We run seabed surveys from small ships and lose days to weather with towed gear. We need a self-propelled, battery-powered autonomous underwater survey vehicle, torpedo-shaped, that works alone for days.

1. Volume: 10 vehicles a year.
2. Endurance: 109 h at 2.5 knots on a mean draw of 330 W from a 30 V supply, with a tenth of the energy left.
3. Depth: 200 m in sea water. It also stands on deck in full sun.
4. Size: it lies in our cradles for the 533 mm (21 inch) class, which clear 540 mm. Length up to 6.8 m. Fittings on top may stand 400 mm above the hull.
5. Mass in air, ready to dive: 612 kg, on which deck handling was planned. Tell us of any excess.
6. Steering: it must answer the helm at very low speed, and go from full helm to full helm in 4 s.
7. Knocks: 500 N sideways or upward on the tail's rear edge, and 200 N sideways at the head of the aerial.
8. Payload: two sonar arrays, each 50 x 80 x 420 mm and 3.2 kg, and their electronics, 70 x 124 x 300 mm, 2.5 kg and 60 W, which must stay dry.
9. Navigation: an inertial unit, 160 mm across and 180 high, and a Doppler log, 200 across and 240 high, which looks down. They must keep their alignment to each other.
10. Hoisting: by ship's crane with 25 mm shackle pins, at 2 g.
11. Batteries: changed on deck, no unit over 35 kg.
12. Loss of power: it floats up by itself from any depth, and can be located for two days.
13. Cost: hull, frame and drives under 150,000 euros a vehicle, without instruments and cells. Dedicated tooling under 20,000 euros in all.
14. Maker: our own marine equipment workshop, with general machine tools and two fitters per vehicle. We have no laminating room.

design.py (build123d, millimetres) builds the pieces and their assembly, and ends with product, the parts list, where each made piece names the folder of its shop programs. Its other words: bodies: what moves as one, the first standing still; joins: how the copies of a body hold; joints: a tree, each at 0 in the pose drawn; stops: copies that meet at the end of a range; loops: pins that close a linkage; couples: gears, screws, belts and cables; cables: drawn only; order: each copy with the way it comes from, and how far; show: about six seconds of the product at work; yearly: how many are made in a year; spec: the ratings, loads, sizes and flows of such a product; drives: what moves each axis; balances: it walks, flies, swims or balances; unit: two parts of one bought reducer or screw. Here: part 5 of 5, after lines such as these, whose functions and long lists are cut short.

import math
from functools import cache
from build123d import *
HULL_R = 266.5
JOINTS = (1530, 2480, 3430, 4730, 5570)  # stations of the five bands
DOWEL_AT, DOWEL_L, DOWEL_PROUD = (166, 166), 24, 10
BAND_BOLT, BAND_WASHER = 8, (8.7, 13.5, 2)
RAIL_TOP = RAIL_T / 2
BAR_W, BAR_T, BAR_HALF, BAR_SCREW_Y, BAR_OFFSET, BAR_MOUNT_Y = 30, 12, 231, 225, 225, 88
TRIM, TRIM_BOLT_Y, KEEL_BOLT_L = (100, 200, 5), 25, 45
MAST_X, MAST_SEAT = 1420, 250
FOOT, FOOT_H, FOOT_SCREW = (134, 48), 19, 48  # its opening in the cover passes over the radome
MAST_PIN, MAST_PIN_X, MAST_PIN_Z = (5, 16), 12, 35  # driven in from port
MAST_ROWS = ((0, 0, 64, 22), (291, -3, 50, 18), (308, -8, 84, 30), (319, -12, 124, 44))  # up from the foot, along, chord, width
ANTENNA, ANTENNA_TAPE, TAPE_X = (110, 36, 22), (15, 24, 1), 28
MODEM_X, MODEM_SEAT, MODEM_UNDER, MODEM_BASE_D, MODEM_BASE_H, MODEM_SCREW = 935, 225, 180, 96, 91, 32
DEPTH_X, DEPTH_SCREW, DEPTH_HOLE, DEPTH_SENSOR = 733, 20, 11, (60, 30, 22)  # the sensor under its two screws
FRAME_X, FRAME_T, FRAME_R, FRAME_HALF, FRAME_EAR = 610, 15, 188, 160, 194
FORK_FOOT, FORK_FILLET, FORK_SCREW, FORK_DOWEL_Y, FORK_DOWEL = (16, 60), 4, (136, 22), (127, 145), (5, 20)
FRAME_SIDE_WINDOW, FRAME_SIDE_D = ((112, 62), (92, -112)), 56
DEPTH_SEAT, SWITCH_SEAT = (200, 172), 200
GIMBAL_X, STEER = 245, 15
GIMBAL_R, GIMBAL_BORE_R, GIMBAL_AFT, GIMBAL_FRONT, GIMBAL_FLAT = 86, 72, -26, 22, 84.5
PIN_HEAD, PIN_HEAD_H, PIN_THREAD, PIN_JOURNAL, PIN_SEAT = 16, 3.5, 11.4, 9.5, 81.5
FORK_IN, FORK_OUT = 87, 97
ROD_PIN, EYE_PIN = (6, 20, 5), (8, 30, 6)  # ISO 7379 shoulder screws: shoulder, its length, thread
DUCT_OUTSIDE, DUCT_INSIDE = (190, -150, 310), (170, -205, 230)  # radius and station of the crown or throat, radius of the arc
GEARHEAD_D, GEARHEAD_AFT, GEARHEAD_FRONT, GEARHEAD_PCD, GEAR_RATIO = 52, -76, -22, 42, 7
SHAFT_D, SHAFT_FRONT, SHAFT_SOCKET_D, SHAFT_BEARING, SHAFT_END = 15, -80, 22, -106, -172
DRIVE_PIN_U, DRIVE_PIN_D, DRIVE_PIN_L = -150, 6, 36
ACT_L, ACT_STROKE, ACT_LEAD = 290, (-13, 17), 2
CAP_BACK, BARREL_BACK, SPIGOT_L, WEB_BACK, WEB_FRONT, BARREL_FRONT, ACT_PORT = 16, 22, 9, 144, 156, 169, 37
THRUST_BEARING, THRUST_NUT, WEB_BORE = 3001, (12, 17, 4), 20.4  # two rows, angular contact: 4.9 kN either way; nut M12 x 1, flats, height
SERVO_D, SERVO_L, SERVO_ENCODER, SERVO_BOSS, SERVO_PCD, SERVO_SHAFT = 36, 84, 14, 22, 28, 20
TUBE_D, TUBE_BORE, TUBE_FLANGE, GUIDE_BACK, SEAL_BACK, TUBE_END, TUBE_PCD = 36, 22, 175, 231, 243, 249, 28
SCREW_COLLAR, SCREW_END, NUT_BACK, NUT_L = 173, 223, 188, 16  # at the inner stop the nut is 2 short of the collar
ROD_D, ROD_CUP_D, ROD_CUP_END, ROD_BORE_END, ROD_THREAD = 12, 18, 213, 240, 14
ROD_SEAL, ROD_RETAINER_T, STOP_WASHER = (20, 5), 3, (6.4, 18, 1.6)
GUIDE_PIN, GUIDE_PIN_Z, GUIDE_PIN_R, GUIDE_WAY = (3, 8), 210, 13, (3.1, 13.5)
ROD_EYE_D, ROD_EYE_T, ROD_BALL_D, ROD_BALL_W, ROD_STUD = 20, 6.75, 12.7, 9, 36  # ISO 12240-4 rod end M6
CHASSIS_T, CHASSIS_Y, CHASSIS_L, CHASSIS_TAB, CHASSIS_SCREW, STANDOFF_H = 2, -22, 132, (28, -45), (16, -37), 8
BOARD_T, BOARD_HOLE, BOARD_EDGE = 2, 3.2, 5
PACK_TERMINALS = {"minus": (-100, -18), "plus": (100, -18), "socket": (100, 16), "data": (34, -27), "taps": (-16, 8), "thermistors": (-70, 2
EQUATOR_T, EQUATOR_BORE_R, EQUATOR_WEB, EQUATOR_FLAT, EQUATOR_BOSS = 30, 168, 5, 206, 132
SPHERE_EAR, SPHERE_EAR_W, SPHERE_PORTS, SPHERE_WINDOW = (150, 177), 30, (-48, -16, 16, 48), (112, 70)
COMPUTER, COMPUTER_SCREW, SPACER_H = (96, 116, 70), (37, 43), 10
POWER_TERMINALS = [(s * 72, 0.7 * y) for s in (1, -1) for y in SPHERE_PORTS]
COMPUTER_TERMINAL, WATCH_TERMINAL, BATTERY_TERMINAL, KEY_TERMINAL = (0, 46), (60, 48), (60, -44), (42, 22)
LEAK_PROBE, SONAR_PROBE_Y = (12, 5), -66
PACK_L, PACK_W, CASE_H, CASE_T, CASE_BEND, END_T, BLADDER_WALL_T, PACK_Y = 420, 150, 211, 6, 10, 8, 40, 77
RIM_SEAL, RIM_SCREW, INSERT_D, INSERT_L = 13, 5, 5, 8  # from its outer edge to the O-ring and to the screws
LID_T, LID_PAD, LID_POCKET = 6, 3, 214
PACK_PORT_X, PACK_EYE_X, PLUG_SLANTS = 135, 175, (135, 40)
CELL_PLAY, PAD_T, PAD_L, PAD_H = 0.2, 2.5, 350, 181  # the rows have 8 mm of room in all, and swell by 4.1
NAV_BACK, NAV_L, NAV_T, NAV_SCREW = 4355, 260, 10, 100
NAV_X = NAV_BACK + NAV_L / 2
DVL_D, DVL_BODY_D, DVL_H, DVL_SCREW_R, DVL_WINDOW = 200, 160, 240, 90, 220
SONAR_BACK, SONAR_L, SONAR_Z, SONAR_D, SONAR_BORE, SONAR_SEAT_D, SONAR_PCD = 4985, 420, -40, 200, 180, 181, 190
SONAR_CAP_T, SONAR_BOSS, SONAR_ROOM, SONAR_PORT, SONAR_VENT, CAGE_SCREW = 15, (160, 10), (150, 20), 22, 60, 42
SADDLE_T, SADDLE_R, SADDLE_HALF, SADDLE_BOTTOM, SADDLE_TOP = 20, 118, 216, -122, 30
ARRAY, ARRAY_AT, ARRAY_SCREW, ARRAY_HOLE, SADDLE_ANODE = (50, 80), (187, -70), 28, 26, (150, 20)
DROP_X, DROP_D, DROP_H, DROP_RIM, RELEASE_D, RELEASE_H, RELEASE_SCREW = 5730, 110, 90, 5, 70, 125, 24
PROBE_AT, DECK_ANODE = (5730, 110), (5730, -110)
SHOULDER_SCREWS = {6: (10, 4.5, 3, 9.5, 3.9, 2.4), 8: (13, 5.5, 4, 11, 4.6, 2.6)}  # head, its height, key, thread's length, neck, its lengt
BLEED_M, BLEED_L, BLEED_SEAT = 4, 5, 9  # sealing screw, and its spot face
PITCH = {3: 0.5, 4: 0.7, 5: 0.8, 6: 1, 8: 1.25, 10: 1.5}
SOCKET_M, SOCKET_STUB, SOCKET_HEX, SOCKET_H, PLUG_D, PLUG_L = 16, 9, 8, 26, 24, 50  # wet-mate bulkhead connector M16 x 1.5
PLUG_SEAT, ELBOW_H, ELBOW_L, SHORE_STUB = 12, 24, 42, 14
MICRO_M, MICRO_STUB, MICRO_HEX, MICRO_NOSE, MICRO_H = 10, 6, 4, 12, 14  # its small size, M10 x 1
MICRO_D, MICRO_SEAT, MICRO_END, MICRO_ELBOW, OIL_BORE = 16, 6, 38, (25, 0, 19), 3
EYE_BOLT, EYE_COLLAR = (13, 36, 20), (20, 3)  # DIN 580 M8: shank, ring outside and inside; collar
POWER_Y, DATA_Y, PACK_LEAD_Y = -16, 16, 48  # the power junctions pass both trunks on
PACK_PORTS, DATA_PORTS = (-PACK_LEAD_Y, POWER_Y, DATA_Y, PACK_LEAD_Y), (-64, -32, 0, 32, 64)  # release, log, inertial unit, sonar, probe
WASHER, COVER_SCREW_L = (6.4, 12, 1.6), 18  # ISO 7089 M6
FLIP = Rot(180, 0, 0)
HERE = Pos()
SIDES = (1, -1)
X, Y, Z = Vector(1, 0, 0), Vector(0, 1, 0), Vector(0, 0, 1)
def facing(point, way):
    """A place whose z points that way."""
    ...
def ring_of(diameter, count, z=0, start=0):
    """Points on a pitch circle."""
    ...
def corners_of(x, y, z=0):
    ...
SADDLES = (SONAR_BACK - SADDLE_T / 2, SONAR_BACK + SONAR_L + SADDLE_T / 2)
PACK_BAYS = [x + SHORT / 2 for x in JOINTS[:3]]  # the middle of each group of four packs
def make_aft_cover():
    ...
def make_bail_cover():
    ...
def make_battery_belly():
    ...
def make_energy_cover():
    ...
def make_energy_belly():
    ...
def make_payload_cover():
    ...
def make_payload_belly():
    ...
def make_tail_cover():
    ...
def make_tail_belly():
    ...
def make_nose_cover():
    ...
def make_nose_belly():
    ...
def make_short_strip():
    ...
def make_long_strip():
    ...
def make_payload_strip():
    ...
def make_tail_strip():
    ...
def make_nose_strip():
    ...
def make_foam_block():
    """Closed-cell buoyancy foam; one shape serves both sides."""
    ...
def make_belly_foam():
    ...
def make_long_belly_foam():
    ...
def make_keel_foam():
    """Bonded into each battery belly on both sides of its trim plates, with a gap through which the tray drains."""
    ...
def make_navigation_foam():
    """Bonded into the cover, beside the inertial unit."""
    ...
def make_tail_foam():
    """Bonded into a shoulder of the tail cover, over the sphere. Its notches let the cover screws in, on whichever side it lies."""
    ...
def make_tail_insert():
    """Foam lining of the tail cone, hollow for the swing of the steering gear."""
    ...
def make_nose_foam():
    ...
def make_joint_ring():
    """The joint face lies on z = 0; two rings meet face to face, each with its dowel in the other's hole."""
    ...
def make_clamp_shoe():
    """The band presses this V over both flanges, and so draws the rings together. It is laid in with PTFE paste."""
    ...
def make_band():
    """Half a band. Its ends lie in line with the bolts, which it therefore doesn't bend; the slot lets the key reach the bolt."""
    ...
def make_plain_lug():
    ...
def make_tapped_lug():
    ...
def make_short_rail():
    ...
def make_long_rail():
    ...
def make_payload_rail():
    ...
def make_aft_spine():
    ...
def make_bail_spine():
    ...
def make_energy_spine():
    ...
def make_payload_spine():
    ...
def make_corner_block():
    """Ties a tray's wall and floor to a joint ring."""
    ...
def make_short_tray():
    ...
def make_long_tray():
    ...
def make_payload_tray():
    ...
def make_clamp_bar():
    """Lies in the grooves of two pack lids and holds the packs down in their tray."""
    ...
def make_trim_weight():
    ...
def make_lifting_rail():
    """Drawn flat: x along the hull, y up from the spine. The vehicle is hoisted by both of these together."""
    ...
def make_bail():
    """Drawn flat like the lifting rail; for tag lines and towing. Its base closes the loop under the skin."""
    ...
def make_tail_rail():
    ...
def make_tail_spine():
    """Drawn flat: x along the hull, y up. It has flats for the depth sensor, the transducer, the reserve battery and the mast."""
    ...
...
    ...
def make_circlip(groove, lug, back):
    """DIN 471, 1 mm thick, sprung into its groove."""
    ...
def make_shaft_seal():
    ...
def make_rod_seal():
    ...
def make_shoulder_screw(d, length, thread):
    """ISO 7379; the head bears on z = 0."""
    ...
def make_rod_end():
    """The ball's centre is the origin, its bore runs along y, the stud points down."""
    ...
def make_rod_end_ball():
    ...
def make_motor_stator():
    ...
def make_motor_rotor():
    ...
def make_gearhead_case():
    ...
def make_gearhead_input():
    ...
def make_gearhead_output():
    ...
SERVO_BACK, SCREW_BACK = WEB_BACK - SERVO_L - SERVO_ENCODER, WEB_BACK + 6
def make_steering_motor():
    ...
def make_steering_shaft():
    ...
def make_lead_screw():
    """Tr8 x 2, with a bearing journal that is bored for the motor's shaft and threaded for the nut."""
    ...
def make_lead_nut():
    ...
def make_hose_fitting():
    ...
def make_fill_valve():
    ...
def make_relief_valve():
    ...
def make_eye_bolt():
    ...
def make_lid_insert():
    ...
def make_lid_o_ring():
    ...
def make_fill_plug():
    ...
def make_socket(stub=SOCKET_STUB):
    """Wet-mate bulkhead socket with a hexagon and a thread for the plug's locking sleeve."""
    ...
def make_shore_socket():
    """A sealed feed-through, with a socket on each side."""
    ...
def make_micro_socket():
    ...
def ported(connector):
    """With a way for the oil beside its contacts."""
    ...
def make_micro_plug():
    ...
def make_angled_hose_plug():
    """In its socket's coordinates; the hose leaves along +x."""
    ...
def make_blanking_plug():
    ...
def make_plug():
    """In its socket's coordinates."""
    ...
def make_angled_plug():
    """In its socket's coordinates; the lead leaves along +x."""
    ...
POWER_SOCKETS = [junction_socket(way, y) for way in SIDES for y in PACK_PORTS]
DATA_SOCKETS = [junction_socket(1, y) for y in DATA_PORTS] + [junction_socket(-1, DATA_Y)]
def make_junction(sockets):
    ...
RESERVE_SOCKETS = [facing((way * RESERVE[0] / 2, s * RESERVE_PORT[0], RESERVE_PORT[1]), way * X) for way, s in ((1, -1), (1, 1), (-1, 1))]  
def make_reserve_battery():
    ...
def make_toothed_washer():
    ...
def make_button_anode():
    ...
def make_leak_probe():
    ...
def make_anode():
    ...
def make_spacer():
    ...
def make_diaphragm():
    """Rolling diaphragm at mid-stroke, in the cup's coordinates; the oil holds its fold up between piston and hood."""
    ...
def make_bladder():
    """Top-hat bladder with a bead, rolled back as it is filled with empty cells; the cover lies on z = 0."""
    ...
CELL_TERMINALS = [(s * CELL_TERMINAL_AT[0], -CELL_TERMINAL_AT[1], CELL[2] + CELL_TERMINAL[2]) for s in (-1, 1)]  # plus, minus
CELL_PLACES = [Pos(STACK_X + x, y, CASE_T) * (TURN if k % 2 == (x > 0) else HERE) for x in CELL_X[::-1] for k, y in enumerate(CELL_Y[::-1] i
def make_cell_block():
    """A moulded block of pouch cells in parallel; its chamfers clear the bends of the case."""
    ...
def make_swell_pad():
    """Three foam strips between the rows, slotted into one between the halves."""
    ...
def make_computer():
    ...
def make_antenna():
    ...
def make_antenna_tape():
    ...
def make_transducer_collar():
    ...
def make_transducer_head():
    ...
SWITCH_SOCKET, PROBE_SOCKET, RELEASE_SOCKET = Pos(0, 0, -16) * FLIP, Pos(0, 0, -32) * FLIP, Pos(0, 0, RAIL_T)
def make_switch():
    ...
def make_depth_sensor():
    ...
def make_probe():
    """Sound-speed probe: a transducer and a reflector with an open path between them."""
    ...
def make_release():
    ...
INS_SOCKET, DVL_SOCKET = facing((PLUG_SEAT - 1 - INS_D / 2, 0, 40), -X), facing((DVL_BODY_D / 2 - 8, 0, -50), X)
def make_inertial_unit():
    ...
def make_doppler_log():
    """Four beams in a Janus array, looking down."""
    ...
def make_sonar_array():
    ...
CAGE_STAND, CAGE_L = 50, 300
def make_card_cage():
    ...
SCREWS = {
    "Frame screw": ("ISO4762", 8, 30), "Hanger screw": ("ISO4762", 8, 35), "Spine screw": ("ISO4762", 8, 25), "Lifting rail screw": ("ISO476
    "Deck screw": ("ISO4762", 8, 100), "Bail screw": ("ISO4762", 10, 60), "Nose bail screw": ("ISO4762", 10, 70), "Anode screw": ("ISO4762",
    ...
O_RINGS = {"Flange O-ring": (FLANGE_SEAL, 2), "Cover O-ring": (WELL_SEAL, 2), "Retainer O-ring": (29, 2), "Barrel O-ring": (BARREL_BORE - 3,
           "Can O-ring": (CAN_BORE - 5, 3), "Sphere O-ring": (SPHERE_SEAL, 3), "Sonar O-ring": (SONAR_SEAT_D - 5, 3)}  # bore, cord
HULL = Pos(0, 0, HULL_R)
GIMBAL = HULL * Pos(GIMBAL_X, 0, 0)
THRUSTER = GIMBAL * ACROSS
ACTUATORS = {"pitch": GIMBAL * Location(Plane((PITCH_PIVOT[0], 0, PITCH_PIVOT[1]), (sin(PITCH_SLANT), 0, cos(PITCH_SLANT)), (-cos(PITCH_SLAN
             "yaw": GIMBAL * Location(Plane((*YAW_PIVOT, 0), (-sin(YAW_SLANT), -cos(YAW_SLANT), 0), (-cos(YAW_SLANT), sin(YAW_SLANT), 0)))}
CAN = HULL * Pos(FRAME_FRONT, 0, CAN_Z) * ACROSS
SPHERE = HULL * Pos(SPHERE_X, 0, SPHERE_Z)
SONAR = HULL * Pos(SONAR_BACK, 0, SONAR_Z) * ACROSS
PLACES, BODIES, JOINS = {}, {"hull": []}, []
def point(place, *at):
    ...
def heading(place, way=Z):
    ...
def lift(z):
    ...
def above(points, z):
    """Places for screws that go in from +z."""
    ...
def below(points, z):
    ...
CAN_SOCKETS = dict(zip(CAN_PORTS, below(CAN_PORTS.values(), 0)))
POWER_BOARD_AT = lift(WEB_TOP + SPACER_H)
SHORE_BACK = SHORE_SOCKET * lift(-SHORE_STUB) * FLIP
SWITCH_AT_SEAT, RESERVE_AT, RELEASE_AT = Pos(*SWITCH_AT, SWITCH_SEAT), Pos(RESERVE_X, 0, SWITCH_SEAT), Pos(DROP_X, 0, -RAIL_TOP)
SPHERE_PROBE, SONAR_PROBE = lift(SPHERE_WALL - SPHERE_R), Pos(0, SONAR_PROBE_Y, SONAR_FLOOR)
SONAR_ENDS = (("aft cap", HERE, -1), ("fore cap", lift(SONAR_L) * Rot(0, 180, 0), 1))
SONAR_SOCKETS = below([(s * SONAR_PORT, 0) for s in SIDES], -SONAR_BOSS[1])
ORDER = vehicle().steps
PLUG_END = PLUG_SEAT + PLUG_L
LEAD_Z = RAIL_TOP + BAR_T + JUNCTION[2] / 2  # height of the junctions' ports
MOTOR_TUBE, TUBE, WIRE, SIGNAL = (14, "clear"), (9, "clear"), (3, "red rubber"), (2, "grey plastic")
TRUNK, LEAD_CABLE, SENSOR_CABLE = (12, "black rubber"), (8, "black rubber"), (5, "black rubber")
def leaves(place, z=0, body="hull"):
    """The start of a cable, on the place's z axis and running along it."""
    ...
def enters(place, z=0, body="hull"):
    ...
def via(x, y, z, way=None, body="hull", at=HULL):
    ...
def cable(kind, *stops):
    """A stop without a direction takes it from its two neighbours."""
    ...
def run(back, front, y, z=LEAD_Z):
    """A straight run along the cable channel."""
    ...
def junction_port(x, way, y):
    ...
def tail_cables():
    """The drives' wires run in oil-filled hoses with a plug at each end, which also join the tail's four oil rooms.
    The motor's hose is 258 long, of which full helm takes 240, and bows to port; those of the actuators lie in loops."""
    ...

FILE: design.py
def sphere_cables():
    ports, card = {name: SPHERE * socket for name, socket in SPHERE_SOCKETS.items()}, SPHERE * POWER_BOARD_AT
    plugs = {name: leaves(port, PLUG_END) for name, port in ports.items()}
    window, side = SPHERE_WINDOW[0], COMPUTER[1] / 2
    for (name, port), terminal in zip(ports.items(), POWER_TERMINALS):
        start = (leaves(SPHERE * SPHERE_PROBE, LEAK_PROBE[1]), via(0, -window, -60, Z, at=card), via(0, -window, 10, Z, at=card), via(-40, -55, 36, at=card)) if name == "spare" else (enters(port, -SOCKET_STUB), enters(port, -50))
        yield cable(SIGNAL if name == "spare" else WIRE, *start, *[via(1.3 * terminal[0], terminal[1], 22, at=card)] * (name != "spare"), enters(card * Pos(*terminal), BOARD_T))
    for name, y, terminal in (("power", -34, BATTERY_TERMINAL), ("reserve", 22, KEY_TERMINAL)):
        yield cable(SIGNAL, enters(ports[name], -SOCKET_STUB), enters(ports[name], -50), via(100, y, 24, at=card), enters(card * Pos(*terminal), BOARD_T))
    for kind, terminal, x in ((WIRE, COMPUTER_TERMINAL, 0), (SIGNAL, WATCH_TERMINAL, 9)):
        yield cable(kind, leaves(card * Pos(*terminal), BOARD_T), via(x, window - 14, 0, -Z, at=card), via(x, side, -45, -Y, at=card))
    for name, x, s in (("data", 18, 1), ("shore", -18, -1)):  # Ethernet, straight to the computer
        yield cable(SIGNAL, enters(ports[name], -SOCKET_STUB), enters(ports[name], -50), via(s * 100, s * 74, 16, at=card), via(x, s * (window - 8), 0, -Z, at=card), via(x, s * side, -55, -s * Y, at=card))
    to_sphere, to_mast, to_modem = [enters(HULL * RESERVE_AT * socket, MICRO_END) for socket in RESERVE_SOCKETS]
    y, z = FRAME_SIDE_WINDOW[0]
    yield cable(LEAD_CABLE, plugs["tail"], *[via(x, y, z, -X) for x in (760, FRAME_X - 10)], via(535, 92, 78), via(508, 52, 96, -Y), enters(CAN * CAN_SOCKETS["supply"], PLUG_END))
    yield cable(SENSOR_CABLE, plugs["depth"], via(912, 12, 0, Z), via(905, 2, 125, Z), via(860, 0, 161, -X), via(DEPTH_X + DEPTH_SENSOR[0] / 2, 0, DEPTH_SEAT[1] - DEPTH_SENSOR[2] / 2, -X))
    yield cable(LEAD_CABLE, plugs["shore"], via(898, -50, -62, -Z), via(935, -62, -112), enters(HULL * SHORE_BACK, MICRO_END))
    yield cable(SENSOR_CABLE, plugs["switch"], via(1490, -48, 0, Z), enters(HULL * SWITCH_AT_SEAT * SWITCH_SOCKET, MICRO_END))
    yield cable(LEAD_CABLE, plugs["reserve"], via(1497, 16, 8, Z), via(1480, -6, 120), to_sphere)
    antenna = MAST_SEAT + FOOT_H + MAST_ROWS[-1][0] + 3 + ANTENNA_TAPE[2]
    yield cable(SENSOR_CABLE, via(MAST_X, 0, antenna, -Z), via(MAST_X, 0, MAST_SEAT + 4, -Z), via(MAST_X, 17, MAST_SEAT - 13, Y), via(1432, 44, 210, -Z), via(1432, 32, 178), to_mast)
    yield cable(SENSOR_CABLE, via(MODEM_X, 0, MODEM_SEAT + MODEM_BASE_H - 18, -Z), via(MODEM_X, 0, MODEM_SEAT + 4, -Z), via(MODEM_X, 17, MODEM_SEAT - 13, Y), via(MODEM_X + 36, 46, 204, X), to_modem)
    for name, kind, y in (("power", TRUNK, POWER_Y), ("data", LEAD_CABLE, DATA_Y)):
        yield cable(kind, plugs[name], via(JOINTS[0] + 70, y, LEAD_Z, X), enters(junction_port(PACK_BAYS[0] - BAR_OFFSET, -1, y), PLUG_END))


def battery_cables():
    for pack, plug in zip(PLACES["Case shell"], PLACES["Angled plug"]):
        card = pack * lift(CASE_H) * PACK_BOARD_AT
        plus, *links, minus = [(cell * Pos(terminal)).position for cell in CELL_PLACES for terminal in CELL_TERMINALS]
        for end, name, way in ((plus, "plus", X - Y), (minus, "minus", -X - Y)):
            yield cable(WIRE, via(*end, way.normalized(), at=pack), enters(card * Pos(*PACK_TERMINALS[name]), BOARD_T))
        for start, end in zip(links[::2], links[1::2]):
            yield cable(WIRE, *[via(*at + WIRE[0] / 2 * Z, (end - start).normalized(), at=pack) for at in (start, end)])
        for name in ("taps", "thermistors"):
            x, y = PACK_TERMINALS[name]
            yield cable(SIGNAL, via(x + 30, -y, CELL_TOP, Z / 4 - X, at=pack), enters(card * Pos(x, y), BOARD_T))
        for kind, name, y in ((WIRE, "socket", -8), (SIGNAL, "data", 8)):
            terminal = card * Pos(*PACK_TERMINALS[name])
            yield cable(kind, leaves(terminal, BOARD_T), *[via(12, 0, 13, X, at=terminal)] * (name == "data"), via(120, y, CELL_TOP + 5, X, at=pack), via(PACK_PORT_X, 0, CASE_H - LID_PAD, Z, at=pack))
        x, y, _ = point(pack, 0, 0, 0)
        bay, s = min(PACK_BAYS, key=lambda middle: abs(middle - x)), math.copysign(1, y)
        loop = [via(x + 40, s * 120, LEAD_Z + 6, -X), via(x - 70, s * 120, LEAD_Z + 4, -X), via(x - 108, s * 84, LEAD_Z + 2, -s * Y)] if x < bay else []
        port = junction_port(bay - BAR_OFFSET, -1 if x < bay else 1, s * PACK_LEAD_Y)
        yield cable(LEAD_CABLE, leaves(plug * facing((ELBOW_L, 0, PLUG_SEAT + ELBOW_H), X)), *loop, enters(port, PLUG_END))
    for back, front in zip(PACK_BAYS, PACK_BAYS[1:]):
        for kind, y in ((TRUNK, POWER_Y), (LEAD_CABLE, DATA_Y)):
            yield cable(kind, leaves(junction_port(back - BAR_OFFSET, 1, y), PLUG_END), via(back + 140, y, LEAD_Z, X), via(back + 370, 3 * y, LEAD_Z, X), enters(junction_port(front - BAR_OFFSET, -1, y), PLUG_END))


def forward_cables():
    """The leads pass between the last packs' eyes, and then swing out round the inertial unit."""
    bay, past, navigation = PACK_BAYS[-1], NAV_BACK + NAV_L, HULL * Pos(NAV_X, 0, RAIL_TOP)
    hub = bay + BAR_OFFSET
    release, log, inertial, data, probe = [(leaves(junction_port(hub, 1, y), PLUG_END), via(NAV_BACK - 25, y, LEAD_Z, X)) for y in DATA_PORTS]
    (data_in, _), arrays = [[SONAR * end * socket for socket in SONAR_SOCKETS] for _, end, _ in SONAR_ENDS]
    yield cable(LEAD_CABLE, leaves(junction_port(bay - BAR_OFFSET, 1, DATA_Y), PLUG_END), enters(junction_port(hub, -1, DATA_Y), PLUG_END))
    yield cable(LEAD_CABLE, *data, *run(NAV_X - 40, past, 100, LEAD_Z + 4), enters(data_in, PLUG_END))
    yield cable(LEAD_CABLE, inertial[0], enters(navigation * lift(NAV_T) * INS_SOCKET, PLUG_END))
    yield cable(LEAD_CABLE, *log, *run(NAV_X - 40, past + 10, -100, LEAD_Z + 4), via(past + 68, -45, 0), enters(navigation * DVL_SOCKET, PLUG_END))
    yield cable(SENSOR_CABLE, *release, *run(NAV_X - 50, JOINTS[-1], -119, LEAD_Z + 10), via(DROP_X - 45, -30, 78), enters(HULL * RELEASE_AT * RELEASE_SOCKET, MICRO_END))
    yield cable(SENSOR_CABLE, *probe, *run(NAV_X - 50, JOINTS[-1] - 40, 119, LEAD_Z + 10), via(DROP_X - 100, 114, -20), via(PROBE_AT[0] - 35, PROBE_AT[1], -92, X),
                enters(HULL * Pos(*PROBE_AT, RAIL_TOP) * PROBE_SOCKET, MICRO_END))
    for s, socket in zip((-1, 1), arrays):
        yield cable(SENSOR_CABLE, via(SADDLES[1] + SADDLE_T / 2 + 5, s * ARRAY_AT[0], ARRAY_AT[1], X), via(SADDLES[1] + 110, s * 95, SONAR_Z - 12, -s * Y), enters(socket, PLUG_END))
    yield cable(SIGNAL, leaves(SONAR * SONAR_PROBE, LEAK_PROBE[1]), via(0, -CAGE_SCREW - 12, SONAR_FLOOR + CAGE_STAND, Z, at=SONAR))


CABLES = [*tail_cables(), *sphere_cables(), *battery_cables(), *forward_cables()]


def copies(name, piece):
    return [place * piece for place in PLACES[name]]


if __name__ == "__main__":
    assembly = Compound(children=[
        *copies("Coupling body", make_coupling_body()),  # Coupling body
        *copies("Pivot bush", make_bush(8, 10, 15)),  # Pivot bush
        *copies("Motor housing", make_motor_housing()),  # Motor housing
        *copies("Motor stator", make_motor_stator()),  # Motor stator
        *copies("Rotor shaft", make_rotor_shaft()),  # Rotor shaft
        *copies("Motor rotor", make_motor_rotor()),  # Motor rotor
        *copies("Bearing 6001 inner ring", make_inner_ring(6001)),  # Bearing 6001 inner ring
        *copies("Bearing 6001 outer ring", make_outer_ring(6001)),  # Bearing 6001 outer ring
        *copies("Gearhead case", make_gearhead_case()),  # Gearhead case
        *copies("Gearhead input", make_gearhead_input()),  # Gearhead input
        *copies("Gearhead output", make_gearhead_output()),  # Gearhead output
        *copies("Interface plate", make_interface_plate()),  # Interface plate
        *copies("Gear housing", make_gear_housing()),  # Gear housing
        *copies("Propeller shaft", make_propeller_shaft()),  # Propeller shaft
        *copies("Bearing 6002 inner ring", make_inner_ring(6002)),  # Bearing 6002 inner ring
        *copies("Bearing 6002 outer ring", make_outer_ring(6002)),  # Bearing 6002 outer ring
        *copies("Propeller shaft circlip", make_circlip(14.3, 3.6, 2.2)),  # Propeller shaft circlip
        *copies("Bearing retainer", make_bearing_retainer()),  # Bearing retainer
        *copies("Shaft seal", make_shaft_seal()),  # Shaft seal
        *copies("Seal retainer", make_seal_retainer()),  # Seal retainer
        *copies("Drive pin", make_dowel(DRIVE_PIN_D, DRIVE_PIN_L)),  # Drive pin
        *copies("Motor cover", make_motor_cover()),  # Motor cover
        *copies("Motor hose socket", ported(make_socket())),  # Motor hose socket
        *copies("Motor hose plug", ported(make_plug())),  # Motor hose plug
        *copies("Button anode", make_button_anode()),  # Button anode
        *copies("Duct", make_duct()),  # Duct
        *copies("Propeller", make_propeller()),  # Propeller
        *copies("Propeller washer", make_sleeve(*WASHER)),  # Propeller washer
        *copies("Yaw bracket", make_yaw_bracket()),  # Yaw bracket
        *copies("Gimbal ring", make_gimbal_ring()),  # Gimbal ring
        *copies("Pivot pin", make_pivot_pin()),  # Pivot pin
        *copies("Pitch bracket", make_pitch_bracket()),  # Pitch bracket
        *copies("Support arm", make_support_arm()),  # Support arm
        *copies("Actuator barrel", make_actuator_barrel()),  # Actuator barrel
        *copies("Steering motor", make_steering_motor()),  # Steering motor
        *copies("Steering motor shaft", make_steering_shaft()),  # Steering motor shaft
        *copies("Lead screw", make_lead_screw()),  # Lead screw
        *copies("Lead nut", make_lead_nut()),  # Lead nut
        *copies("Bearing 3001 inner ring", make_inner_ring(THRUST_BEARING)),  # Bearing 3001 inner ring
        *copies("Bearing 3001 outer ring", make_thrust_outer_ring()),  # Bearing 3001 outer ring
        *copies("Thrust nut, thread lock", make_nut(*THRUST_NUT)),  # Thrust nut, thread lock
        *copies("Actuator rod", make_actuator_rod()),  # Actuator rod
        *copies("Guide pin", make_dowel(*GUIDE_PIN)),  # Guide pin
        *copies("Actuator tube", make_actuator_tube()),  # Actuator tube
        *copies("Guide bush", make_bush(ROD_D, 12, 20)),  # Guide bush
        *copies("Rod seal", make_rod_seal()),  # Rod seal
        *copies("Rod retainer", make_rod_retainer()),  # Rod retainer
        *copies("Actuator cap", make_actuator_cap()),  # Actuator cap
        *copies("Rod end", make_rod_end()),  # Rod end
        *copies("Rod end ball", make_rod_end_ball()),  # Rod end ball
        *copies("Jam nut", make_nut(6, 10, 3)),  # Jam nut
        *copies("Stop washer", make_sleeve(*STOP_WASHER)),  # Stop washer
        *copies("Hose socket", ported(make_micro_socket())),  # Hose socket
        *copies("Hose plug", ported(make_micro_plug())),  # Hose plug
        *copies("Angled hose plug", make_angled_hose_plug()),  # Angled hose plug
        *copies("Shoulder screw, thread lock", make_shoulder_screw(*EYE_PIN)),  # Shoulder screw, thread lock
        *copies("Ball bolt, thread lock", make_shoulder_screw(*ROD_PIN)),  # Ball bolt, thread lock
        *copies("Bleed screw", make_screw("ISO7380", BLEED_M, BLEED_L)),  # Bleed screw
        *copies("Fork arm", make_fork_arm()),  # Fork arm
        *copies("Cross frame", make_cross_frame()),  # Cross frame
        *copies("Fork dowel", make_dowel(*FORK_DOWEL)),  # Fork dowel
        *copies("Pitch anchor", make_pitch_anchor()),  # Pitch anchor
        *copies("Can cap", make_can_cap()),  # Can cap
        *copies("Board chassis", make_board_chassis()),  # Board chassis
        *copies("Clinch standoff", make_sleeve(3, 4.2, STANDOFF_H)),  # Clinch standoff
        *copies("Tail board", make_tail_board()),  # Tail board
        *copies("Controller can", make_controller_can()),  # Controller can
        *copies("Hose fitting", make_hose_fitting()),  # Hose fitting
        *copies("Fill valve", make_fill_valve()),  # Fill valve
        *copies("Fill plug", make_fill_plug()),  # Fill plug
        *copies("Bulkhead socket", make_socket()),  # Bulkhead socket
        *copies("Cable plug", make_plug()),  # Cable plug
        *copies("Trunk socket", make_socket()),  # Trunk socket
        *copies("Trunk plug", make_plug()),  # Trunk plug
        *copies("Micro plug", make_micro_plug()),  # Micro plug
        *copies("Blanking plug", make_blanking_plug()),  # Blanking plug
        *copies("Toothed washer", make_toothed_washer()),  # Toothed washer
        *copies("Zinc anode", make_anode()),  # Zinc anode
        *copies("Compensator shelf", make_compensator_shelf()),  # Compensator shelf
        *copies("Compensator cup", make_compensator_cup()),  # Compensator cup
        *copies("Rolling diaphragm", make_diaphragm()),  # Rolling diaphragm
        *copies("Compensator piston", make_compensator_piston()),  # Compensator piston
        *copies("Compensator spring", make_compensator_spring()),  # Compensator spring
        *copies("Compensator hood", make_compensator_hood()),  # Compensator hood
        *copies("Tail rail", make_tail_rail()),  # Tail rail
        *copies("Tail spine", make_tail_spine()),  # Tail spine
        *copies("Depth sensor", make_depth_sensor()),  # Depth sensor
        *copies("Transducer base", make_transducer_base()),  # Transducer base
        *copies("Transducer collar", make_transducer_collar()),  # Transducer collar
        *copies("Transducer head", make_transducer_head()),  # Transducer head
        *copies("Switch plate", make_switch_plate()),  # Switch plate
        *copies("Main switch", make_switch()),  # Main switch
        *copies("Reserve battery", make_reserve_battery()),  # Reserve battery
        *copies("Bulkhead nut", make_nut(SOCKET_M, 24, 8)),  # Bulkhead nut
        *copies("Joint ring", make_joint_ring()),  # Joint ring
        *copies("Ring dowel", make_dowel(8, DOWEL_L)),  # Ring dowel
        *copies("Equator ring", make_equator_ring()),  # Equator ring
        *copies("Main computer", make_computer()),  # Main computer
        *copies("Board spacer", make_spacer()),  # Board spacer
        *copies("Power board", make_power_board()),  # Power board
        *copies("Dome", make_dome()),  # Dome
        *copies("Leak probe", make_leak_probe()),  # Leak probe
        *copies("Shore bracket", make_shore_bracket()),  # Shore bracket
        *copies("Shore socket", make_shore_socket()),  # Shore socket
        *copies("Short tray", make_short_tray()),  # Short tray
        *copies("Corner block", make_corner_block()),  # Corner block
        *copies("Short rail", make_short_rail()),  # Short rail
        *copies("Aft spine", make_aft_spine()),  # Aft spine
        *copies("Lifting rail", make_lifting_rail()),  # Lifting rail
        *copies("Case shell", make_case_shell()),  # Case shell
        *copies("End wall", make_end_wall()),  # End wall
        *copies("Bladder wall", make_bladder_wall()),  # Bladder wall
        *copies("Bladder", make_bladder()),  # Bladder
        *copies("Bladder cover", make_bladder_cover()),  # Bladder cover
        *copies("Cell block", make_cell_block()),  # Cell block
        *copies("Swell pad", make_swell_pad()),  # Swell pad
        *copies("Cell pad", make_cell_pad()),  # Cell pad
        *copies("Case rim", make_case_rim()),  # Case rim
        *copies("Lid insert", make_lid_insert()),  # Lid insert
        *copies("Lid O-ring", make_lid_o_ring()),  # Lid O-ring
        *copies("Pack lid", make_pack_lid()),  # Pack lid
        *copies("Pack board", make_pack_board()),  # Pack board
        *copies("Eye bolt", make_eye_bolt()),  # Eye bolt
        *copies("Relief valve", make_relief_valve()),  # Relief valve
        *copies("Angled plug", make_angled_plug()),  # Angled plug
        *copies("Clamp bar", make_clamp_bar()),  # Clamp bar
        *copies("Power junction", make_junction(POWER_SOCKETS)),  # Power junction
        *copies("Bail spine", make_bail_spine()),  # Bail spine
        *copies("Bail", make_bail()),  # Bail
        *copies("Long tray", make_long_tray()),  # Long tray
        *copies("Long rail", make_long_rail()),  # Long rail
        *copies("Navigation plate", make_navigation_plate()),  # Navigation plate
        *copies("Doppler log", make_doppler_log()),  # Doppler log
        *copies("Inertial unit", make_inertial_unit()),  # Inertial unit
        *copies("Energy spine", make_energy_spine()),  # Energy spine
        *copies("Data junction", make_junction(DATA_SOCKETS)),  # Data junction
        *copies("Payload tray", make_payload_tray()),  # Payload tray
        *copies("Trim weight", make_trim_weight()),  # Trim weight
        *copies("Lock nut", make_nut(8, 13, 6.8, 2.4)),  # Lock nut
        *copies("Payload rail", make_payload_rail()),  # Payload rail
        *copies("Sonar tube", make_sonar_tube()),  # Sonar tube
        *copies("Sonar cap", make_sonar_cap()),  # Sonar cap

        *copies("Sonar card cage", make_card_cage()),  # Sonar card cage
        *copies("Saddle", make_saddle()),  # Saddle
        *copies("Sonar array", make_sonar_array()),  # Sonar array
        *copies("Payload spine", make_payload_spine()),  # Payload spine
        *copies("Nose deck", make_nose_deck()),  # Nose deck
        *copies("Weight release", make_release()),  # Weight release
        *copies("Sound speed probe", make_probe()),  # Sound speed probe
        *copies("Nose spine", make_nose_spine()),  # Nose spine
        *copies("Band", make_band()),  # Band
        *copies("Tapped lug", make_tapped_lug()),  # Tapped lug
        *copies("Plain lug", make_plain_lug()),  # Plain lug
        *copies("Clamp shoe", make_clamp_shoe()),  # Clamp shoe
        *copies("Foam block", make_foam_block()),  # Foam block
        *copies("Battery belly", make_battery_belly()),  # Battery belly
        *copies("Short strip", make_short_strip()),  # Short strip
        *copies("Belly foam", make_belly_foam()),  # Belly foam
        *copies("Long belly foam", make_long_belly_foam()),  # Long belly foam
        *copies("Keel foam", make_keel_foam()),  # Keel foam
        *copies("Navigation foam", make_navigation_foam()),  # Navigation foam
        *copies("Tail foam", make_tail_foam()),  # Tail foam
        *copies("Cover screw, nylon patch lock", make_cover_screw()),  # Cover screw, nylon patch lock
        *copies("Aft cover", make_aft_cover()),  # Aft cover
        *copies("Bail cover", make_bail_cover()),  # Bail cover
        *copies("Energy belly", make_energy_belly()),  # Energy belly
        *copies("Long strip", make_long_strip()),  # Long strip
        *copies("Energy cover", make_energy_cover()),  # Energy cover
        *copies("Payload belly", make_payload_belly()),  # Payload belly
        *copies("Payload strip", make_payload_strip()),  # Payload strip
        *copies("Payload cover", make_payload_cover()),  # Payload cover
        *copies("Mast foot", make_mast_foot()),  # Mast foot
        *copies("Mast", make_mast()),  # Mast
        *copies("Mast pin", make_dowel(*MAST_PIN)),  # Mast pin
        *copies("Antenna tape", make_antenna_tape()),  # Antenna tape
        *copies("Antenna", make_antenna()),  # Antenna
        *copies("Radome", make_radome()),  # Radome
        *copies("Tail belly", make_tail_belly()),  # Tail belly
        *copies("Tail strip", make_tail_strip()),  # Tail strip
        *copies("Tail insert", make_tail_insert()),  # Tail insert
        *copies("Tail cover", make_tail_cover()),  # Tail cover
        *copies("Nose belly", make_nose_belly()),  # Nose belly
        *copies("Nose strip", make_nose_strip()),  # Nose strip
        *copies("Nose cover", make_nose_cover()),  # Nose cover
        *copies("Nose foam", make_nose_foam()),  # Nose foam
        *copies("Drop weight", make_drop_weight()),  # Drop weight
        *copies("Flange O-ring", make_o_ring(*O_RINGS["Flange O-ring"])),  # Flange O-ring
        *copies("Retainer O-ring", make_o_ring(*O_RINGS["Retainer O-ring"])),  # Retainer O-ring
        *copies("Cover O-ring", make_o_ring(*O_RINGS["Cover O-ring"])),  # Cover O-ring
        *copies("Barrel O-ring", make_o_ring(*O_RINGS["Barrel O-ring"])),  # Barrel O-ring
        *copies("Can O-ring", make_o_ring(*O_RINGS["Can O-ring"])),  # Can O-ring
        *copies("Sphere O-ring", make_o_ring(*O_RINGS["Sphere O-ring"])),  # Sphere O-ring
        *copies("Sonar O-ring", make_o_ring(*O_RINGS["Sonar O-ring"])),  # Sonar O-ring
        *copies("Gearhead screw, thread lock", make_screw(*SCREWS["Gearhead screw, thread lock"])),  # Gearhead screw, thread lock
        *copies("Gearmotor screw", make_screw(*SCREWS["Gearmotor screw"])),  # Gearmotor screw
        *copies("Retainer screw", make_screw(*SCREWS["Retainer screw"])),  # Retainer screw
        *copies("Plate screw", make_screw(*SCREWS["Plate screw"])),  # Plate screw
        *copies("Gearmotor mount screw", make_screw(*SCREWS["Gearmotor mount screw"])),  # Gearmotor mount screw
        *copies("Hub screw, thread lock", make_screw(*SCREWS["Hub screw, thread lock"])),  # Hub screw, thread lock
        *copies("Propeller screw, thread lock", make_screw(*SCREWS["Propeller screw, thread lock"])),  # Propeller screw, thread lock
        *copies("Gimbal screw, thread lock", make_screw(*SCREWS["Gimbal screw, thread lock"])),  # Gimbal screw, thread lock
        *copies("Actuator screw", make_screw(*SCREWS["Actuator screw"])),  # Actuator screw
        *copies("Pitch bracket screw, thread lock", make_screw(*SCREWS["Pitch bracket screw, thread lock"])),  # Pitch bracket screw, thread lock
        *copies("Cross member screw", make_screw(*SCREWS["Cross member screw"])),  # Cross member screw
        *copies("Board screw", make_screw(*SCREWS["Board screw"])),  # Board screw
        *copies("Chassis screw", make_screw(*SCREWS["Chassis screw"])),  # Chassis screw
        *copies("Can screw", make_screw(*SCREWS["Can screw"])),  # Can screw
        *copies("Can mount screw", make_screw(*SCREWS["Can mount screw"])),  # Can mount screw
        *copies("Bracket screw, thread lock", make_screw(*SCREWS["Bracket screw, thread lock"])),  # Bracket screw, thread lock
        *copies("Hood screw", make_screw(*SCREWS["Hood screw"])),  # Hood screw
        *copies("Cup screw", make_screw(*SCREWS["Cup screw"])),  # Cup screw
        *copies("Depth sensor screw", make_screw(*SCREWS["Depth sensor screw"])),  # Depth sensor screw
        *copies("Transducer screw", make_screw(*SCREWS["Transducer screw"])),  # Transducer screw
        *copies("Frame screw", make_screw(*SCREWS["Frame screw"])),  # Frame screw
        *copies("Dome screw", make_screw(*SCREWS["Dome screw"])),  # Dome screw
        *copies("Hanger screw", make_screw(*SCREWS["Hanger screw"])),  # Hanger screw
        *copies("Tray screw", make_screw(*SCREWS["Tray screw"])),  # Tray screw
        *copies("Lifting rail screw", make_screw(*SCREWS["Lifting rail screw"])),  # Lifting rail screw
        *copies("Bladder screw", make_screw(*SCREWS["Bladder screw"])),  # Bladder screw
        *copies("Lid screw", make_screw(*SCREWS["Lid screw"])),  # Lid screw
        *copies("Bail screw", make_screw(*SCREWS["Bail screw"])),  # Bail screw
        *copies("Foot screw", make_screw(*SCREWS["Foot screw"])),  # Foot screw
        *copies("Keel bolt", make_screw("ISO4762", 8, KEEL_BOLT_L)),  # Keel bolt
        *copies("Cage screw", make_screw(*SCREWS["Cage screw"])),  # Cage screw
        *copies("Sonar screw", make_screw(*SCREWS["Sonar screw"])),  # Sonar screw
        *copies("Wedge washer", make_sleeve(*BAND_WASHER)),  # Wedge washer
        *copies("Band bolt, nylon patch lock", make_screw(*SCREWS["Band bolt, nylon patch lock"])),  # Band bolt, nylon patch lock
        *copies("Spine screw", make_screw(*SCREWS["Spine screw"])),  # Spine screw
        *copies("Nose bail screw", make_screw(*SCREWS["Nose bail screw"])),  # Nose bail screw
        *copies("Deck screw", make_screw(*SCREWS["Deck screw"])),  # Deck screw
        *copies("Anode screw", make_screw(*SCREWS["Anode screw"])),  # Anode screw
        *copies("Arm screw, thread lock", make_screw(*SCREWS["Arm screw, thread lock"])),  # Arm screw, thread lock
    ])

YELLOW, ORANGE = "#f0bd1a plastic", "#e8591c plastic"
PLAIN, BLACK = "#8d9094 anodised aluminium", "#1e1e20 anodised aluminium"
ALUMINIUM, SHEET, STAINLESS, ACETAL = "aluminium 6061-T6", "aluminium 5052-H32", "stainless steel 316", "acetal (POM)"


def made(material, finish, *names, **words):
    return {name: {"folder": name.lower().replace(" ", "_"), "material": material, "finish": finish, **words} for name in names}


def bought(name, material, finish, grams, *threads):
    return {"bought": name, "material": material, "finish": finish, "grams": grams, "threads": [thread for group in threads for thread in group]}


def standard(name, material=STAINLESS, finish="stainless steel"):
    return {"bought": name, "material": material, "finish": finish}


def male(d, pitch, start, end, *places):
    return [{"male": True, "d": d, "pitch": pitch, "from": point(place, 0, 0, start), "to": point(place, 0, 0, end)} for place in places or [HERE]]


def female(d, pitch, start, end, *places):
    return [{**thread, "male": False} for thread in male(d, pitch, start, end, *places)]


def shoulder_screw(d, length, thread, grams):
    *_, tail, _, relief = SHOULDER_SCREWS[d]
    return bought(f"shoulder screw {d} x {length}, M{thread}, ISO 7379, A4", STAINLESS, "stainless steel", grams, male(thread, PITCH[thread], -length - relief, -length - tail))


def socket_threads(*places):
    """The thread for a plug's locking sleeve."""
    return male(18, 1, PLUG_SEAT, SOCKET_H, *places)


def micro_threads(*places):
    return male(MICRO_NOSE, 1, MICRO_SEAT, MICRO_H, *places)


SLEEVE, PLUG_SLEEVE, MICRO_SLEEVE = socket_threads(HERE), female(18, 1, PLUG_SEAT, SOCKET_H), female(MICRO_NOSE, 1, MICRO_SEAT, MICRO_H)

PIECES = {
    **made("ASA", YELLOW, "Tail cover", "Tail belly", "Aft cover", "Bail cover", "Battery belly", "Energy cover", "Energy belly", "Payload cover", "Payload belly", "Nose cover", "Nose belly",
           "Tail strip", "Short strip", "Long strip", "Payload strip", "Nose strip"),
    **made("foam", "#e3c04a foam", "Foam block", "Belly foam", "Long belly foam", "Keel foam", "Navigation foam", "Tail foam", "Nose foam", "Tail insert"),  # rigid subsea PVC foam, 0.25 kg/L, for 300 m in service
    **made(ALUMINIUM, PLAIN, "Joint ring", "Clamp shoe", "Short rail", "Long rail", "Payload rail", "Aft spine", "Bail spine", "Energy spine", "Payload spine", "Clamp bar", "Corner block", "Tail rail", "Tail spine",
           "Nose deck", "Nose spine", "Navigation plate", "Saddle", "Switch plate", "Pack lid", "Dome", "Equator ring"),
    **made(SHEET, PLAIN, "Short tray", "Long tray", "Payload tray", "Shore bracket", "Compensator shelf", "Board chassis"),
    **made(ALUMINIUM, "#c9cacc anodised aluminium", "Lifting rail"),
    **made(ALUMINIUM, "#6b2420 anodised aluminium", "Fork arm"),
    **made(ALUMINIUM, BLACK, "Cross frame", "Gimbal ring", "Support arm", "Pitch bracket", "Yaw bracket", "Pitch anchor", "Coupling body", "Gear housing", "Interface plate", "Motor housing", "Motor cover",
           "Bearing retainer", "Actuator cap", "Actuator barrel", "Actuator tube", "Can cap", "Controller can", "Compensator cup", "Sonar tube", "Sonar cap", "Mast foot"),
    **made(STAINLESS, "stainless steel", "Band", "Plain lug", "Tapped lug", "Bail", "Pivot pin", "Rotor shaft", "Propeller shaft", "Seal retainer", "Actuator rod", "Rod retainer"),
    **made("mild steel S235", "zinc steel", "Drop weight", "Trim weight"),
    **made("stainless steel 304", "stainless steel", "Compensator spring"),  # the sea wets it
    **made("acrylic", "clear", "Compensator hood"),  # only the sea wets it
    **made(ACETAL, "white plastic", "Compensator piston"),
    **made(ACETAL, ORANGE, "Transducer base"),
    **made("PA12", "black plastic", "Duct", "Propeller"),
    **made("PA12", ORANGE, "Mast"),
    **made("resin", "#4a2a18 plastic", "Radome"),
    **made("ABS", "dark grey plastic", "Case shell", "End wall", "Bladder wall", "Bladder cover", "Case rim"),
    **made("rubber NBR", "black rubber", "Cell pad"),
    **made("FR4", "green", "Pack board", "Tail board", "Power board"),
    **{name: standard(f"{kind} M{d}x{length}") for name, (kind, d, length) in SCREWS.items()},
    **{name: standard(f"ORING {bore}x{cord}", "rubber NBR", "black rubber") for name, (bore, cord) in O_RINGS.items()},
    **{f"Bearing {number} {ring} ring": standard(f"BEARING {number}", "bearing steel 100Cr6", "steel") for number in (6001, 6002) for ring in ("inner", "outer")},  # open, running in the oil
    "Lock nut": standard("ISO7040 M8"),
    "Keel bolt": bought(f"socket head cap screw M8 x {KEEL_BOLT_L}, threaded to the head, A4", STAINLESS, "stainless steel", 21, male(8, 1.25, -1, -KEEL_BOLT_L)),  # clamps any number of plates
    "Propeller washer": standard("ISO7089 M6"),
    "Jam nut": standard("ISO4035 M6"),
    "Bulkhead nut": standard("ISO4035 M16x1.5"),
    "Ring dowel": standard(f"ISO2338 8x{DOWEL_L}"),
    "Fork dowel": standard(f"ISO2338 {FORK_DOWEL[0]}x{FORK_DOWEL[1]}"),
    "Mast pin": standard(f"ISO2338 {MAST_PIN[0]}x{MAST_PIN[1]}"),
    "Lid insert": standard(f"INSERT M4x{INSERT_L}"),  # set in hot
    "Lid O-ring": bought("O-ring 319 x 3, nitrile, 70 Shore A", "rubber NBR", "black rubber", 9),
    "Stop washer": bought("large washer ISO7093 M6, 18 x 1.6, A4", STAINLESS, "stainless steel", 2.8),
    "Wedge washer": bought("wedge-locking washer pair DIN 25201 M8, 8.7 x 13.5 x 2, A4", STAINLESS, "stainless steel", 1.2),
    "Toothed washer": bought("toothed lock washer DIN 6797 A 6.4, A4", STAINLESS, "stainless steel", 0.3),
    "Eye bolt": bought("eye bolt DIN580 M8, 140 kg, A4, with sealing ring", STAINLESS, "stainless steel", 47, male(8, 1.25, 0, -EYE_BOLT[0])),
    "Drive pin": standard(f"ISO2338 {DRIVE_PIN_D}x{DRIVE_PIN_L}"),
    "Guide pin": standard(f"ISO2338 {GUIDE_PIN[0]}x{GUIDE_PIN[1]}"),
    "Cover screw, nylon patch lock": bought(f"socket head cap screw M6 x {COVER_SCREW_L} with captive washer, A4", STAINLESS, "stainless steel", 7.2, male(6, 1, -1, WASHER[2] - COVER_SCREW_L)),
    "Clinch standoff": standard(f"STANDOFF M3x{STANDOFF_H}"),
    "Board spacer": bought("male-female hexagon standoff M3 x 10 + 5, 5.5 across flats, brass", "brass", "brass", 2.2, male(3, 0.5, -0.75, -EQUATOR_WEB), female(3, 0.5, SPACER_H, SPACER_H - 7)),
    "Pivot bush": bought("flanged plain bush 8 x 10 x 10, flange 15, plastic, for use under water", "acetal (POM)", "dark grey plastic", 0.55),
    "Guide bush": bought("flanged plain bush 12 x 14 x 12, flange 20, plastic", "acetal (POM)", "dark grey plastic", 0.95),
    "Antenna tape": bought("double-sided acrylic foam tape 1 mm", "foam", "grey foam", 0.3),
    "Bearing 3001 inner ring": bought(THRUST := "double-row angular contact ball bearing 3001, 12 x 28 x 12, open", "bearing steel 100Cr6", "steel", 9),
    "Bearing 3001 outer ring": bought(THRUST, "bearing steel 100Cr6", "steel", 23),
    "Thrust nut, thread lock": bought("thin nut M12x1, hexagon 17, 4 thick, stainless", STAINLESS, "stainless steel", 4.3, female(THRUST_NUT[0], 1, 0, THRUST_NUT[2])),
    "Propeller shaft circlip": bought("shaft circlip DIN 471 15 x 1, groove 14.3 x 1.1", "spring steel", "blackened spring steel", 0.7),
    "Shaft seal": bought("rotary shaft seal 15 x 26 x 7, type A, nbr", "rubber NBR", "black rubber", 5.5),
    "Rod seal": bought("hydraulic rod seal 12 x 20 x 5, polyurethane u-cup", "TPU", "blue", 1),
    "Shoulder screw, thread lock": shoulder_screw(*EYE_PIN, 19),
    "Ball bolt, thread lock": shoulder_screw(*ROD_PIN, 8.2),
    "Bleed screw": bought(f"sealing screw M{BLEED_M} x {BLEED_L}, button head with an O-ring under it, A4", STAINLESS, "stainless steel", 1, male(BLEED_M, PITCH[BLEED_M], -0.5, -BLEED_L)),
    "Rod end": bought(ROD_END := "rod end M6, male, right-hand, bore 6, stainless, PTFE lined", STAINLESS, "stainless steel", 13.6, male(6, 1, -ROD_STUD, -14)),
    "Rod end ball": bought(ROD_END, STAINLESS, "chrome", 5.4),
    "Motor stator": bought(MOTOR := "frameless torque motor 70 x 18, bore 40, 1.25 N m, 30 V winding, 2400 rpm, Hall sensors", "laminated silicon steel and copper", "copper", 273),
    "Motor rotor": bought(MOTOR, "steel ring with neodymium magnets", "nickel", 112),
    "Gearhead case": bought(GEARHEAD := "planetary gearbox 52 mm, 7:1, 20 N m", "steel", "steel", 480, female(4, 0.7, 0, -10, *above(ring_of(GEARHEAD_PCD, 4), GEARHEAD_FRONT))),
    "Gearhead input": bought(GEARHEAD, "steel", "steel", 36),
    "Gearhead output": bought(GEARHEAD, "steel", "steel", 134),
    "Steering motor": bought(SERVO := "brushless planetary gear motor 36 mm for running in oil, 18 to 36 V, 300 rpm, 0.6 N m, with driver, multi-turn absolute encoder and RS-485",
                             "steel and zinc", "steel", 370, female(3, 0.5, 0, -7, *above(ring_of(SERVO_PCD, 4, start=45), WEB_BACK))),
    "Steering motor shaft": bought(SERVO, "steel C45", "steel", 11),
    "Lead screw": bought(SPINDLE := "lead screw Tr8 x 2 with journal and bronze nut, self-locking", "stainless steel 303", "stainless steel", 35, male(THRUST_NUT[0], 1, SCREW_BACK, WEB_FRONT + 2)),
    "Lead nut": bought(SPINDLE, "phosphor bronze", "bronze", 16, male(14, 1, NUT_BACK + 3, NUT_BACK + NUT_L)),
    "Hose fitting": bought("hose barb fitting M10x1, hose 6 mm, straight, stainless, with sealing ring", STAINLESS, "stainless steel", 13, male(10, 1, -1, -8)),
    "Motor hose socket": bought("bulkhead connector M16 x 1.5 for an oil-filled hose, ported, 3 pins 30 A and 6 signal pins, keyed", STAINLESS, "stainless steel", 54, male(SOCKET_M, 1.5, -1, -SOCKET_STUB), SLEEVE),
    "Motor hose plug": bought("plug for an oil-filled hose 14 mm, ported, with locking sleeve, 3 pins 30 A and 6 signal pins", ACETAL, "black plastic", 29, PLUG_SLEEVE),
    "Hose socket": bought("bulkhead connector M10 x 1 for an oil-filled hose, ported, 5 pins, 5 A, keyed", STAINLESS, "stainless steel", 16, male(MICRO_M, 1, -1, -MICRO_STUB), micro_threads(HERE)),
    "Hose plug": bought("plug for an oil-filled hose 9 mm, ported, with locking sleeve, 5 pins, 5 A", ACETAL, "black plastic", 8, MICRO_SLEEVE),
    "Angled hose plug": bought("plug for an oil-filled hose 9 mm, right angle, ported, with locking sleeve, 5 pins, 5 A", ACETAL, "black plastic", 8, MICRO_SLEEVE),
    "Fill valve": bought("self-sealing quick coupling nipple M10x1, stainless, with sealing ring", STAINLESS, "stainless steel", 24, male(10, 1, -1, -8)),
    "Relief valve": bought("pressure relief valve M10x1, opens at 0.35 bar, stainless, with sealing ring", STAINLESS, "stainless steel", 20, male(10, 1, -1, -8)),
    "Fill plug": bought("screw plug DIN908 M10x1, stainless, with sealing ring", STAINLESS, "stainless steel", 7.3, male(10, 1, -1, -8)),
    "Rolling diaphragm": bought("rolling diaphragm 92 x 84, 70 high, fabric and nitrile", "rubber NBR", "black rubber", 38),
    "Bladder": bought("top-hat diaphragm 110 x 38, beaded, nitrile", "rubber NBR", "black rubber", 47),
    "Zinc anode": bought("zinc anode, disc 50 mm", "zinc", "zinc", 178),
    "Button anode": bought("zinc anode, button 16 mm, stud M5", "zinc", "zinc", 12, male(5, 0.8, -0.5, -8)),
    "Leak probe": bought("leak probe, self-adhesive sponge pad 12 mm with two electrodes", "foam", "blue foam", 0.5),
    "Bulkhead socket": bought("wet-mate bulkhead connector M16 x 1.5, 8 pins, 20 A, keyed, with face seal", STAINLESS, "stainless steel", 55, male(SOCKET_M, 1.5, -1, -SOCKET_STUB), SLEEVE),
    "Trunk socket": bought("wet-mate bulkhead connector M16 x 1.5, 2 pins 50 A and 4 signal pins, keyed, with face seal", STAINLESS, "stainless steel", 58, male(SOCKET_M, 1.5, -1, -SOCKET_STUB), SLEEVE),
    "Trunk plug": bought("wet-mate cable plug with locking sleeve, 2 pins 50 A and 4 signal pins", ACETAL, "black plastic", 34, PLUG_SLEEVE),
    "Micro plug": bought("small wet-mate cable plug with locking sleeve, 8 pins, 5 A", ACETAL, "black plastic", 9, MICRO_SLEEVE),
    "Blanking plug": bought("wet-mate dummy plug with locking sleeve", ACETAL, "black plastic", 10, PLUG_SLEEVE),
    "Shore socket": bought("moulded wet-mate feed-through M16 x 1.5, 8 sockets each side, 5 A and Ethernet, keyed", STAINLESS, "black rubber", 70, male(SOCKET_M, 1.5, -1, -SHORE_STUB), SLEEVE,
                           micro_threads(lift(-SHORE_STUB) * FLIP)),
    "Cable plug": bought("wet-mate cable plug with locking sleeve, 8 pins, 20 A", ACETAL, "black plastic", 30, PLUG_SLEEVE),
    "Angled plug": bought("wet-mate cable plug, right angle, with locking sleeve, 8 pins, 20 A", ACETAL, "black plastic", 32, PLUG_SLEEVE),
    "Power junction": bought("moulded wet-mate junction block, 8 sockets: 4 packs, power trunk 50 A and data trunk in and out", "polyurethane", "black plastic", 330, socket_threads(*POWER_SOCKETS)),
    "Data junction": bought("moulded wet-mate junction block, 1 to 5 sockets, power and data", "polyurethane", "black plastic", 290, socket_threads(*DATA_SOCKETS)),
    "Cell block": bought("lithium polymer cell block, moulded, pressure tolerant, with thermistor, 3.7 V 115 Ah, 425 Wh", "lithium polymer cells", "dark blue plastic", 2781),
    "Swell pad": bought(f"slotted divider of open-cell polyester foam {PAD_T} mm, oil resistant", "foam", "grey foam", 16),
    "Reserve battery": bought("reserve battery 14.4 V 60 Wh, pressure tolerant, potted, with charger for 18 to 36 V, protection and three fused outlets", "polyurethane and lithium polymer cells", "black plastic", 620,
                              micro_threads(*RESERVE_SOCKETS)),
    "Main computer": bought("PC/104 computer stack with storage, Ethernet switch and serial ports, 12 V 20 W", "aluminium", "aluminium", 900, female(3, 0.5, 0, -8, *above(corners_of(*COMPUTER_SCREW), 0))),
    "Antenna": bought("mast head: GPS, satellite and radio modems on their antennas, with strobe and beacon mode, 9 to 18 V, RS-485", "ceramic and FR4", "white plastic", 130),
    "Transducer collar": bought(MODEM := "acoustic modem transducer with electronics and tracking transponder, 12 to 36 V, 10 W", "acetal (POM)", "black plastic", 180, male(24, 1.5, -1, -18)),
    "Transducer head": bought(MODEM, "polyurethane", "#8e9296 plastic", 620),
    "Main switch": bought("magnetic rotary main switch and emergency stop, changeover contact, subsea, 60 V 1 A", "acetal (POM)", "black plastic", 90, male(SOCKET_M, 1.5, -1, -16), micro_threads(SWITCH_SOCKET)),
    "Depth sensor": bought("pressure sensor 30 bar, 12 V, RS-485", "titanium", "grey titanium", 140, female(5, 0.8, 0, -10, *above([(s * DEPTH_SCREW, 0) for s in SIDES], 0))),
    "Sound speed probe": bought("sound speed probe, 9 to 36 V 0.5 W", "titanium", "grey titanium", 300, male(SOCKET_M, 1.5, -1, -32), micro_threads(PROBE_SOCKET)),
    "Weight release": bought("permanent holding magnet 400 N with cancelling coil, watchdog and its own reserve, potted, 18 to 36 V 2 W", "stainless steel 430", "stainless steel", 1500,
                             female(6, 1, 0, -13, *above([(0, s * RELEASE_SCREW) for s in SIDES], 0)), female(8, 1.25, 0, -14, lift(-RELEASE_H) * FLIP), micro_threads(RELEASE_SOCKET)),
    "Inertial unit": bought("fibre-optic gyro inertial navigation unit in a subsea housing, 18 to 36 V 15 W", "aluminium", "dark blue paint", 5500, socket_threads(INS_SOCKET)),
    "Doppler log": bought("Doppler velocity log 300 kHz, 18 to 36 V 10 W", "aluminium", "black paint", 8000, female(6, 1, 0, -13, *above(ring_of(2 * DVL_SCREW_R, 4), 0)), socket_threads(DVL_SOCKET)),
    "Sonar array": bought("low-frequency broadband sonar array, potted", "polyurethane", "black plastic", 3200,
                          female(6, 1, 0, -18, *above(ARRAY_ENDS := [(0, s * ARRAY_SCREW) for s in SIDES], SONAR_L), *below(ARRAY_ENDS, 0))),
    "Sonar card cage": bought("sonar transceiver card cage with fused input, leak input and Ethernet, 18 to 36 V 60 W", "aluminium", "aluminium", 2500),
}
PIECES["Pivot pin"]["threads"] = male(12, 1, -2, -PIN_THREAD)
PIECES["Fork arm"]["threads"] = female(12, 1, 0, FORK_IN - FORK_OUT, facing(FORK_OUT * Y, Y))
PIECES["Gimbal ring"]["threads"] = female(12, 1, PIN_SEAT, GIMBAL_BORE_R, *[facing((0, 0, 0), s * Y) for s in SIDES])


def hinge(name, on, moves, place, way=Z, **words):
    return {"name": name, "type": "hinge", "on": on, "moves": moves, "at": point(place, 0, 0, 0), "axis": heading(place, way), **words}


STEERING = (("yaw", "gimbal", "thruster"), ("pitch", "hull", "gimbal"))  # axis, what carries its actuator, what that pushes

product = {
    "name": "Autonomous underwater survey vehicle",
    "yearly": 10,
    "balances": True,
    "pieces": PIECES,
    "bodies": {**BODIES, "hull": []},
    "joins": JOINS,
    "joints": [
        hinge("pitch", "hull", "gimbal", GIMBAL, Y, range=[-STEER, STEER]),
        hinge("yaw", "gimbal", "thruster", GIMBAL, Z, range=[-STEER, STEER]),
        hinge("propeller", "thruster", "propeller", THRUSTER * lift(SHAFT_BEARING)),
        hinge("rotor", "thruster", "rotor", THRUSTER),
        *[joint for axis, base, _ in STEERING for joint in (
            hinge(f"{axis} actuator swing", base, f"{axis} actuator", ACTUATORS[axis], Y),
            {**hinge(f"{axis} rod", f"{axis} actuator", f"{axis} rod", ACTUATORS[axis] * lift(GUIDE_BACK)), "type": "slide", "range": list(ACT_STROKE)},
            hinge(f"{axis} screw", f"{axis} actuator", f"{axis} screw", ACTUATORS[axis] * lift(WEB_FRONT)))],
    ],
    "stops": [stop for k, (axis, _, _) in enumerate(STEERING, 1) for stop in (
        {"joint": f"{axis} rod", "at": ACT_STROKE[0], "between": [f"Stop washer-{k}", f"Rod retainer-{k}"]},
        {"joint": f"{axis} rod", "at": ACT_STROKE[1], "between": [f"Actuator rod-{k}", f"Guide bush-{k}"]})],
    "loops": [{"between": [f"{axis} rod", pushed], "at": point(ACTUATORS[axis], 0, 0, ACT_L), "axis": heading(ACTUATORS[axis], Y)} for axis, _, pushed in STEERING],
    "couples": [
        {"follows": "rotor", "drive": "propeller", "ratio": GEAR_RATIO, "between": ["Gearhead input-1", "Gearhead output-1"], "unit": True},
        *[{"follows": f"{axis} screw", "drive": f"{axis} rod", "ratio": -360 / ACT_LEAD, "between": [f"Lead screw-{k}", f"Lead nut-{k}"], "unit": True} for k, (axis, _, _) in enumerate(STEERING, 1)],
    ],
    "drives": [
        *[{"joint": axis, "by": [f"Steering motor-{k}", f"Steering motor shaft-{k}"], "rated": 20, "peak": 40, "speed": 10} for k, (axis, _, _) in enumerate(STEERING, 1)],
        {"joint": "propeller", "by": ["Motor stator-1", "Motor rotor-1"], "rated": 8, "peak": 20, "speed": 2050},
    ],
    # Bus: 12 packs in parallel, 27 to 34 V, 40.8 kWh; 11 A mean and 25 A peak in the power trunk, which bears 50 A with its plugs and junctions. A pack is
    #   fused 20 A and charged at 15 A, out of the vehicle; in it, its monitor trips at 4 A, 48 A in all. It neither gives nor takes until its key line stands over 8 V,
    #   so, once switched off, its pins stay dead when it is unplugged, wet or dry.
    #   The packs report cells, charge, current and temperature on an RS-485 pair in that trunk, which the power board passes on to the computer.
    # Power board, fused 30 A: the main switch (also the stop) is a changeover. On, it feeds the key line from the reserve battery or the bus, and so enables the packs
    #   and the bus switch; off, it shorts that line to minus. A broken or leaking line is off. Each branch has its own fuse: the tail, 15 A; the data trunk, 5 A
    #   (inertial unit, Doppler log, sonar, probe, release; RS-485 and Ethernet); the reserve battery, 3 A; the depth sensor, 0.5 A, on the 12 V converter
    #   that feeds the computer. The shore socket brings Ethernet and, through a diode, 5 A on deck; while it is live the packs are switched off and barred from the bus,
    #   so they are never charged in the hull. Leak probes lie in the sphere and in the sonar housing.
    # Reserve battery, 60 Wh: it feeds the mast head and the acoustic modem, whose leads carry only power and RS-485. If the computer falls silent at sea,
    #   the release lets the weight go, and strobe, satellite beacon and transponder run on for three days.
    # Tail board: a three-phase bridge, 12 A (30 A for a second), with Hall inputs for the propeller motor; two outlets, fused 3 A, with RS-485 for the steering
    #   motors, which know their place from switching on. Their wires run in the three oil hoses. There are no brakes: the lead screws lock themselves.
    "cables": CABLES,
    "order": ORDER,
    "show": [
        {"move": {"propeller": 720}, "seconds": 1, "steady": True},
        {"move": {"propeller": 1440, "pitch": STEER}, "seconds": 1, "steady": True},
        {"move": {"propeller": 2160, "pitch": 0, "yaw": STEER}, "seconds": 1, "steady": True},
        {"move": {"propeller": 2880, "pitch": -STEER, "yaw": 0}, "seconds": 1, "steady": True},
        {"move": {"propeller": 3600, "pitch": 0, "yaw": -STEER}, "seconds": 1, "steady": True},
        {"move": {"propeller": 4320, "yaw": 0}, "seconds": 1, "steady": True},
    ],
    # The oil of the packs and of the tail, 19 kg, is no piece and is not in the mass: simplified. With oil, cables and 369 L of foam at 0.25 kg/L the vehicle
    #   weighs 704 kg and displaces 711, and lies level; it loses 2 kg of that reserve at 200 m, and the drop weight gives 6 more.
    "spec": {"size": [6100, 2 * HULL_R, None], "grams": 612000, "volts": 30, "watts": 330, "run_hours": 109, "depth_m": 200,
             "loads": [{"on": "Duct-1", "newtons": 500, "way": [0, 1, 0], "at": point(GIMBAL, DUCT_INSIDE[1], -DUCT_OUTSIDE[0] + 5, 0)},
                       {"on": "Mast-1", "newtons": 200, "way": [0, 1, 0], "at": point(HULL, MAST_X + MAST_ROWS[-1][1], 0, MAST_SEAT + FOOT_H + MAST_ROWS[-1][0])}]},
}
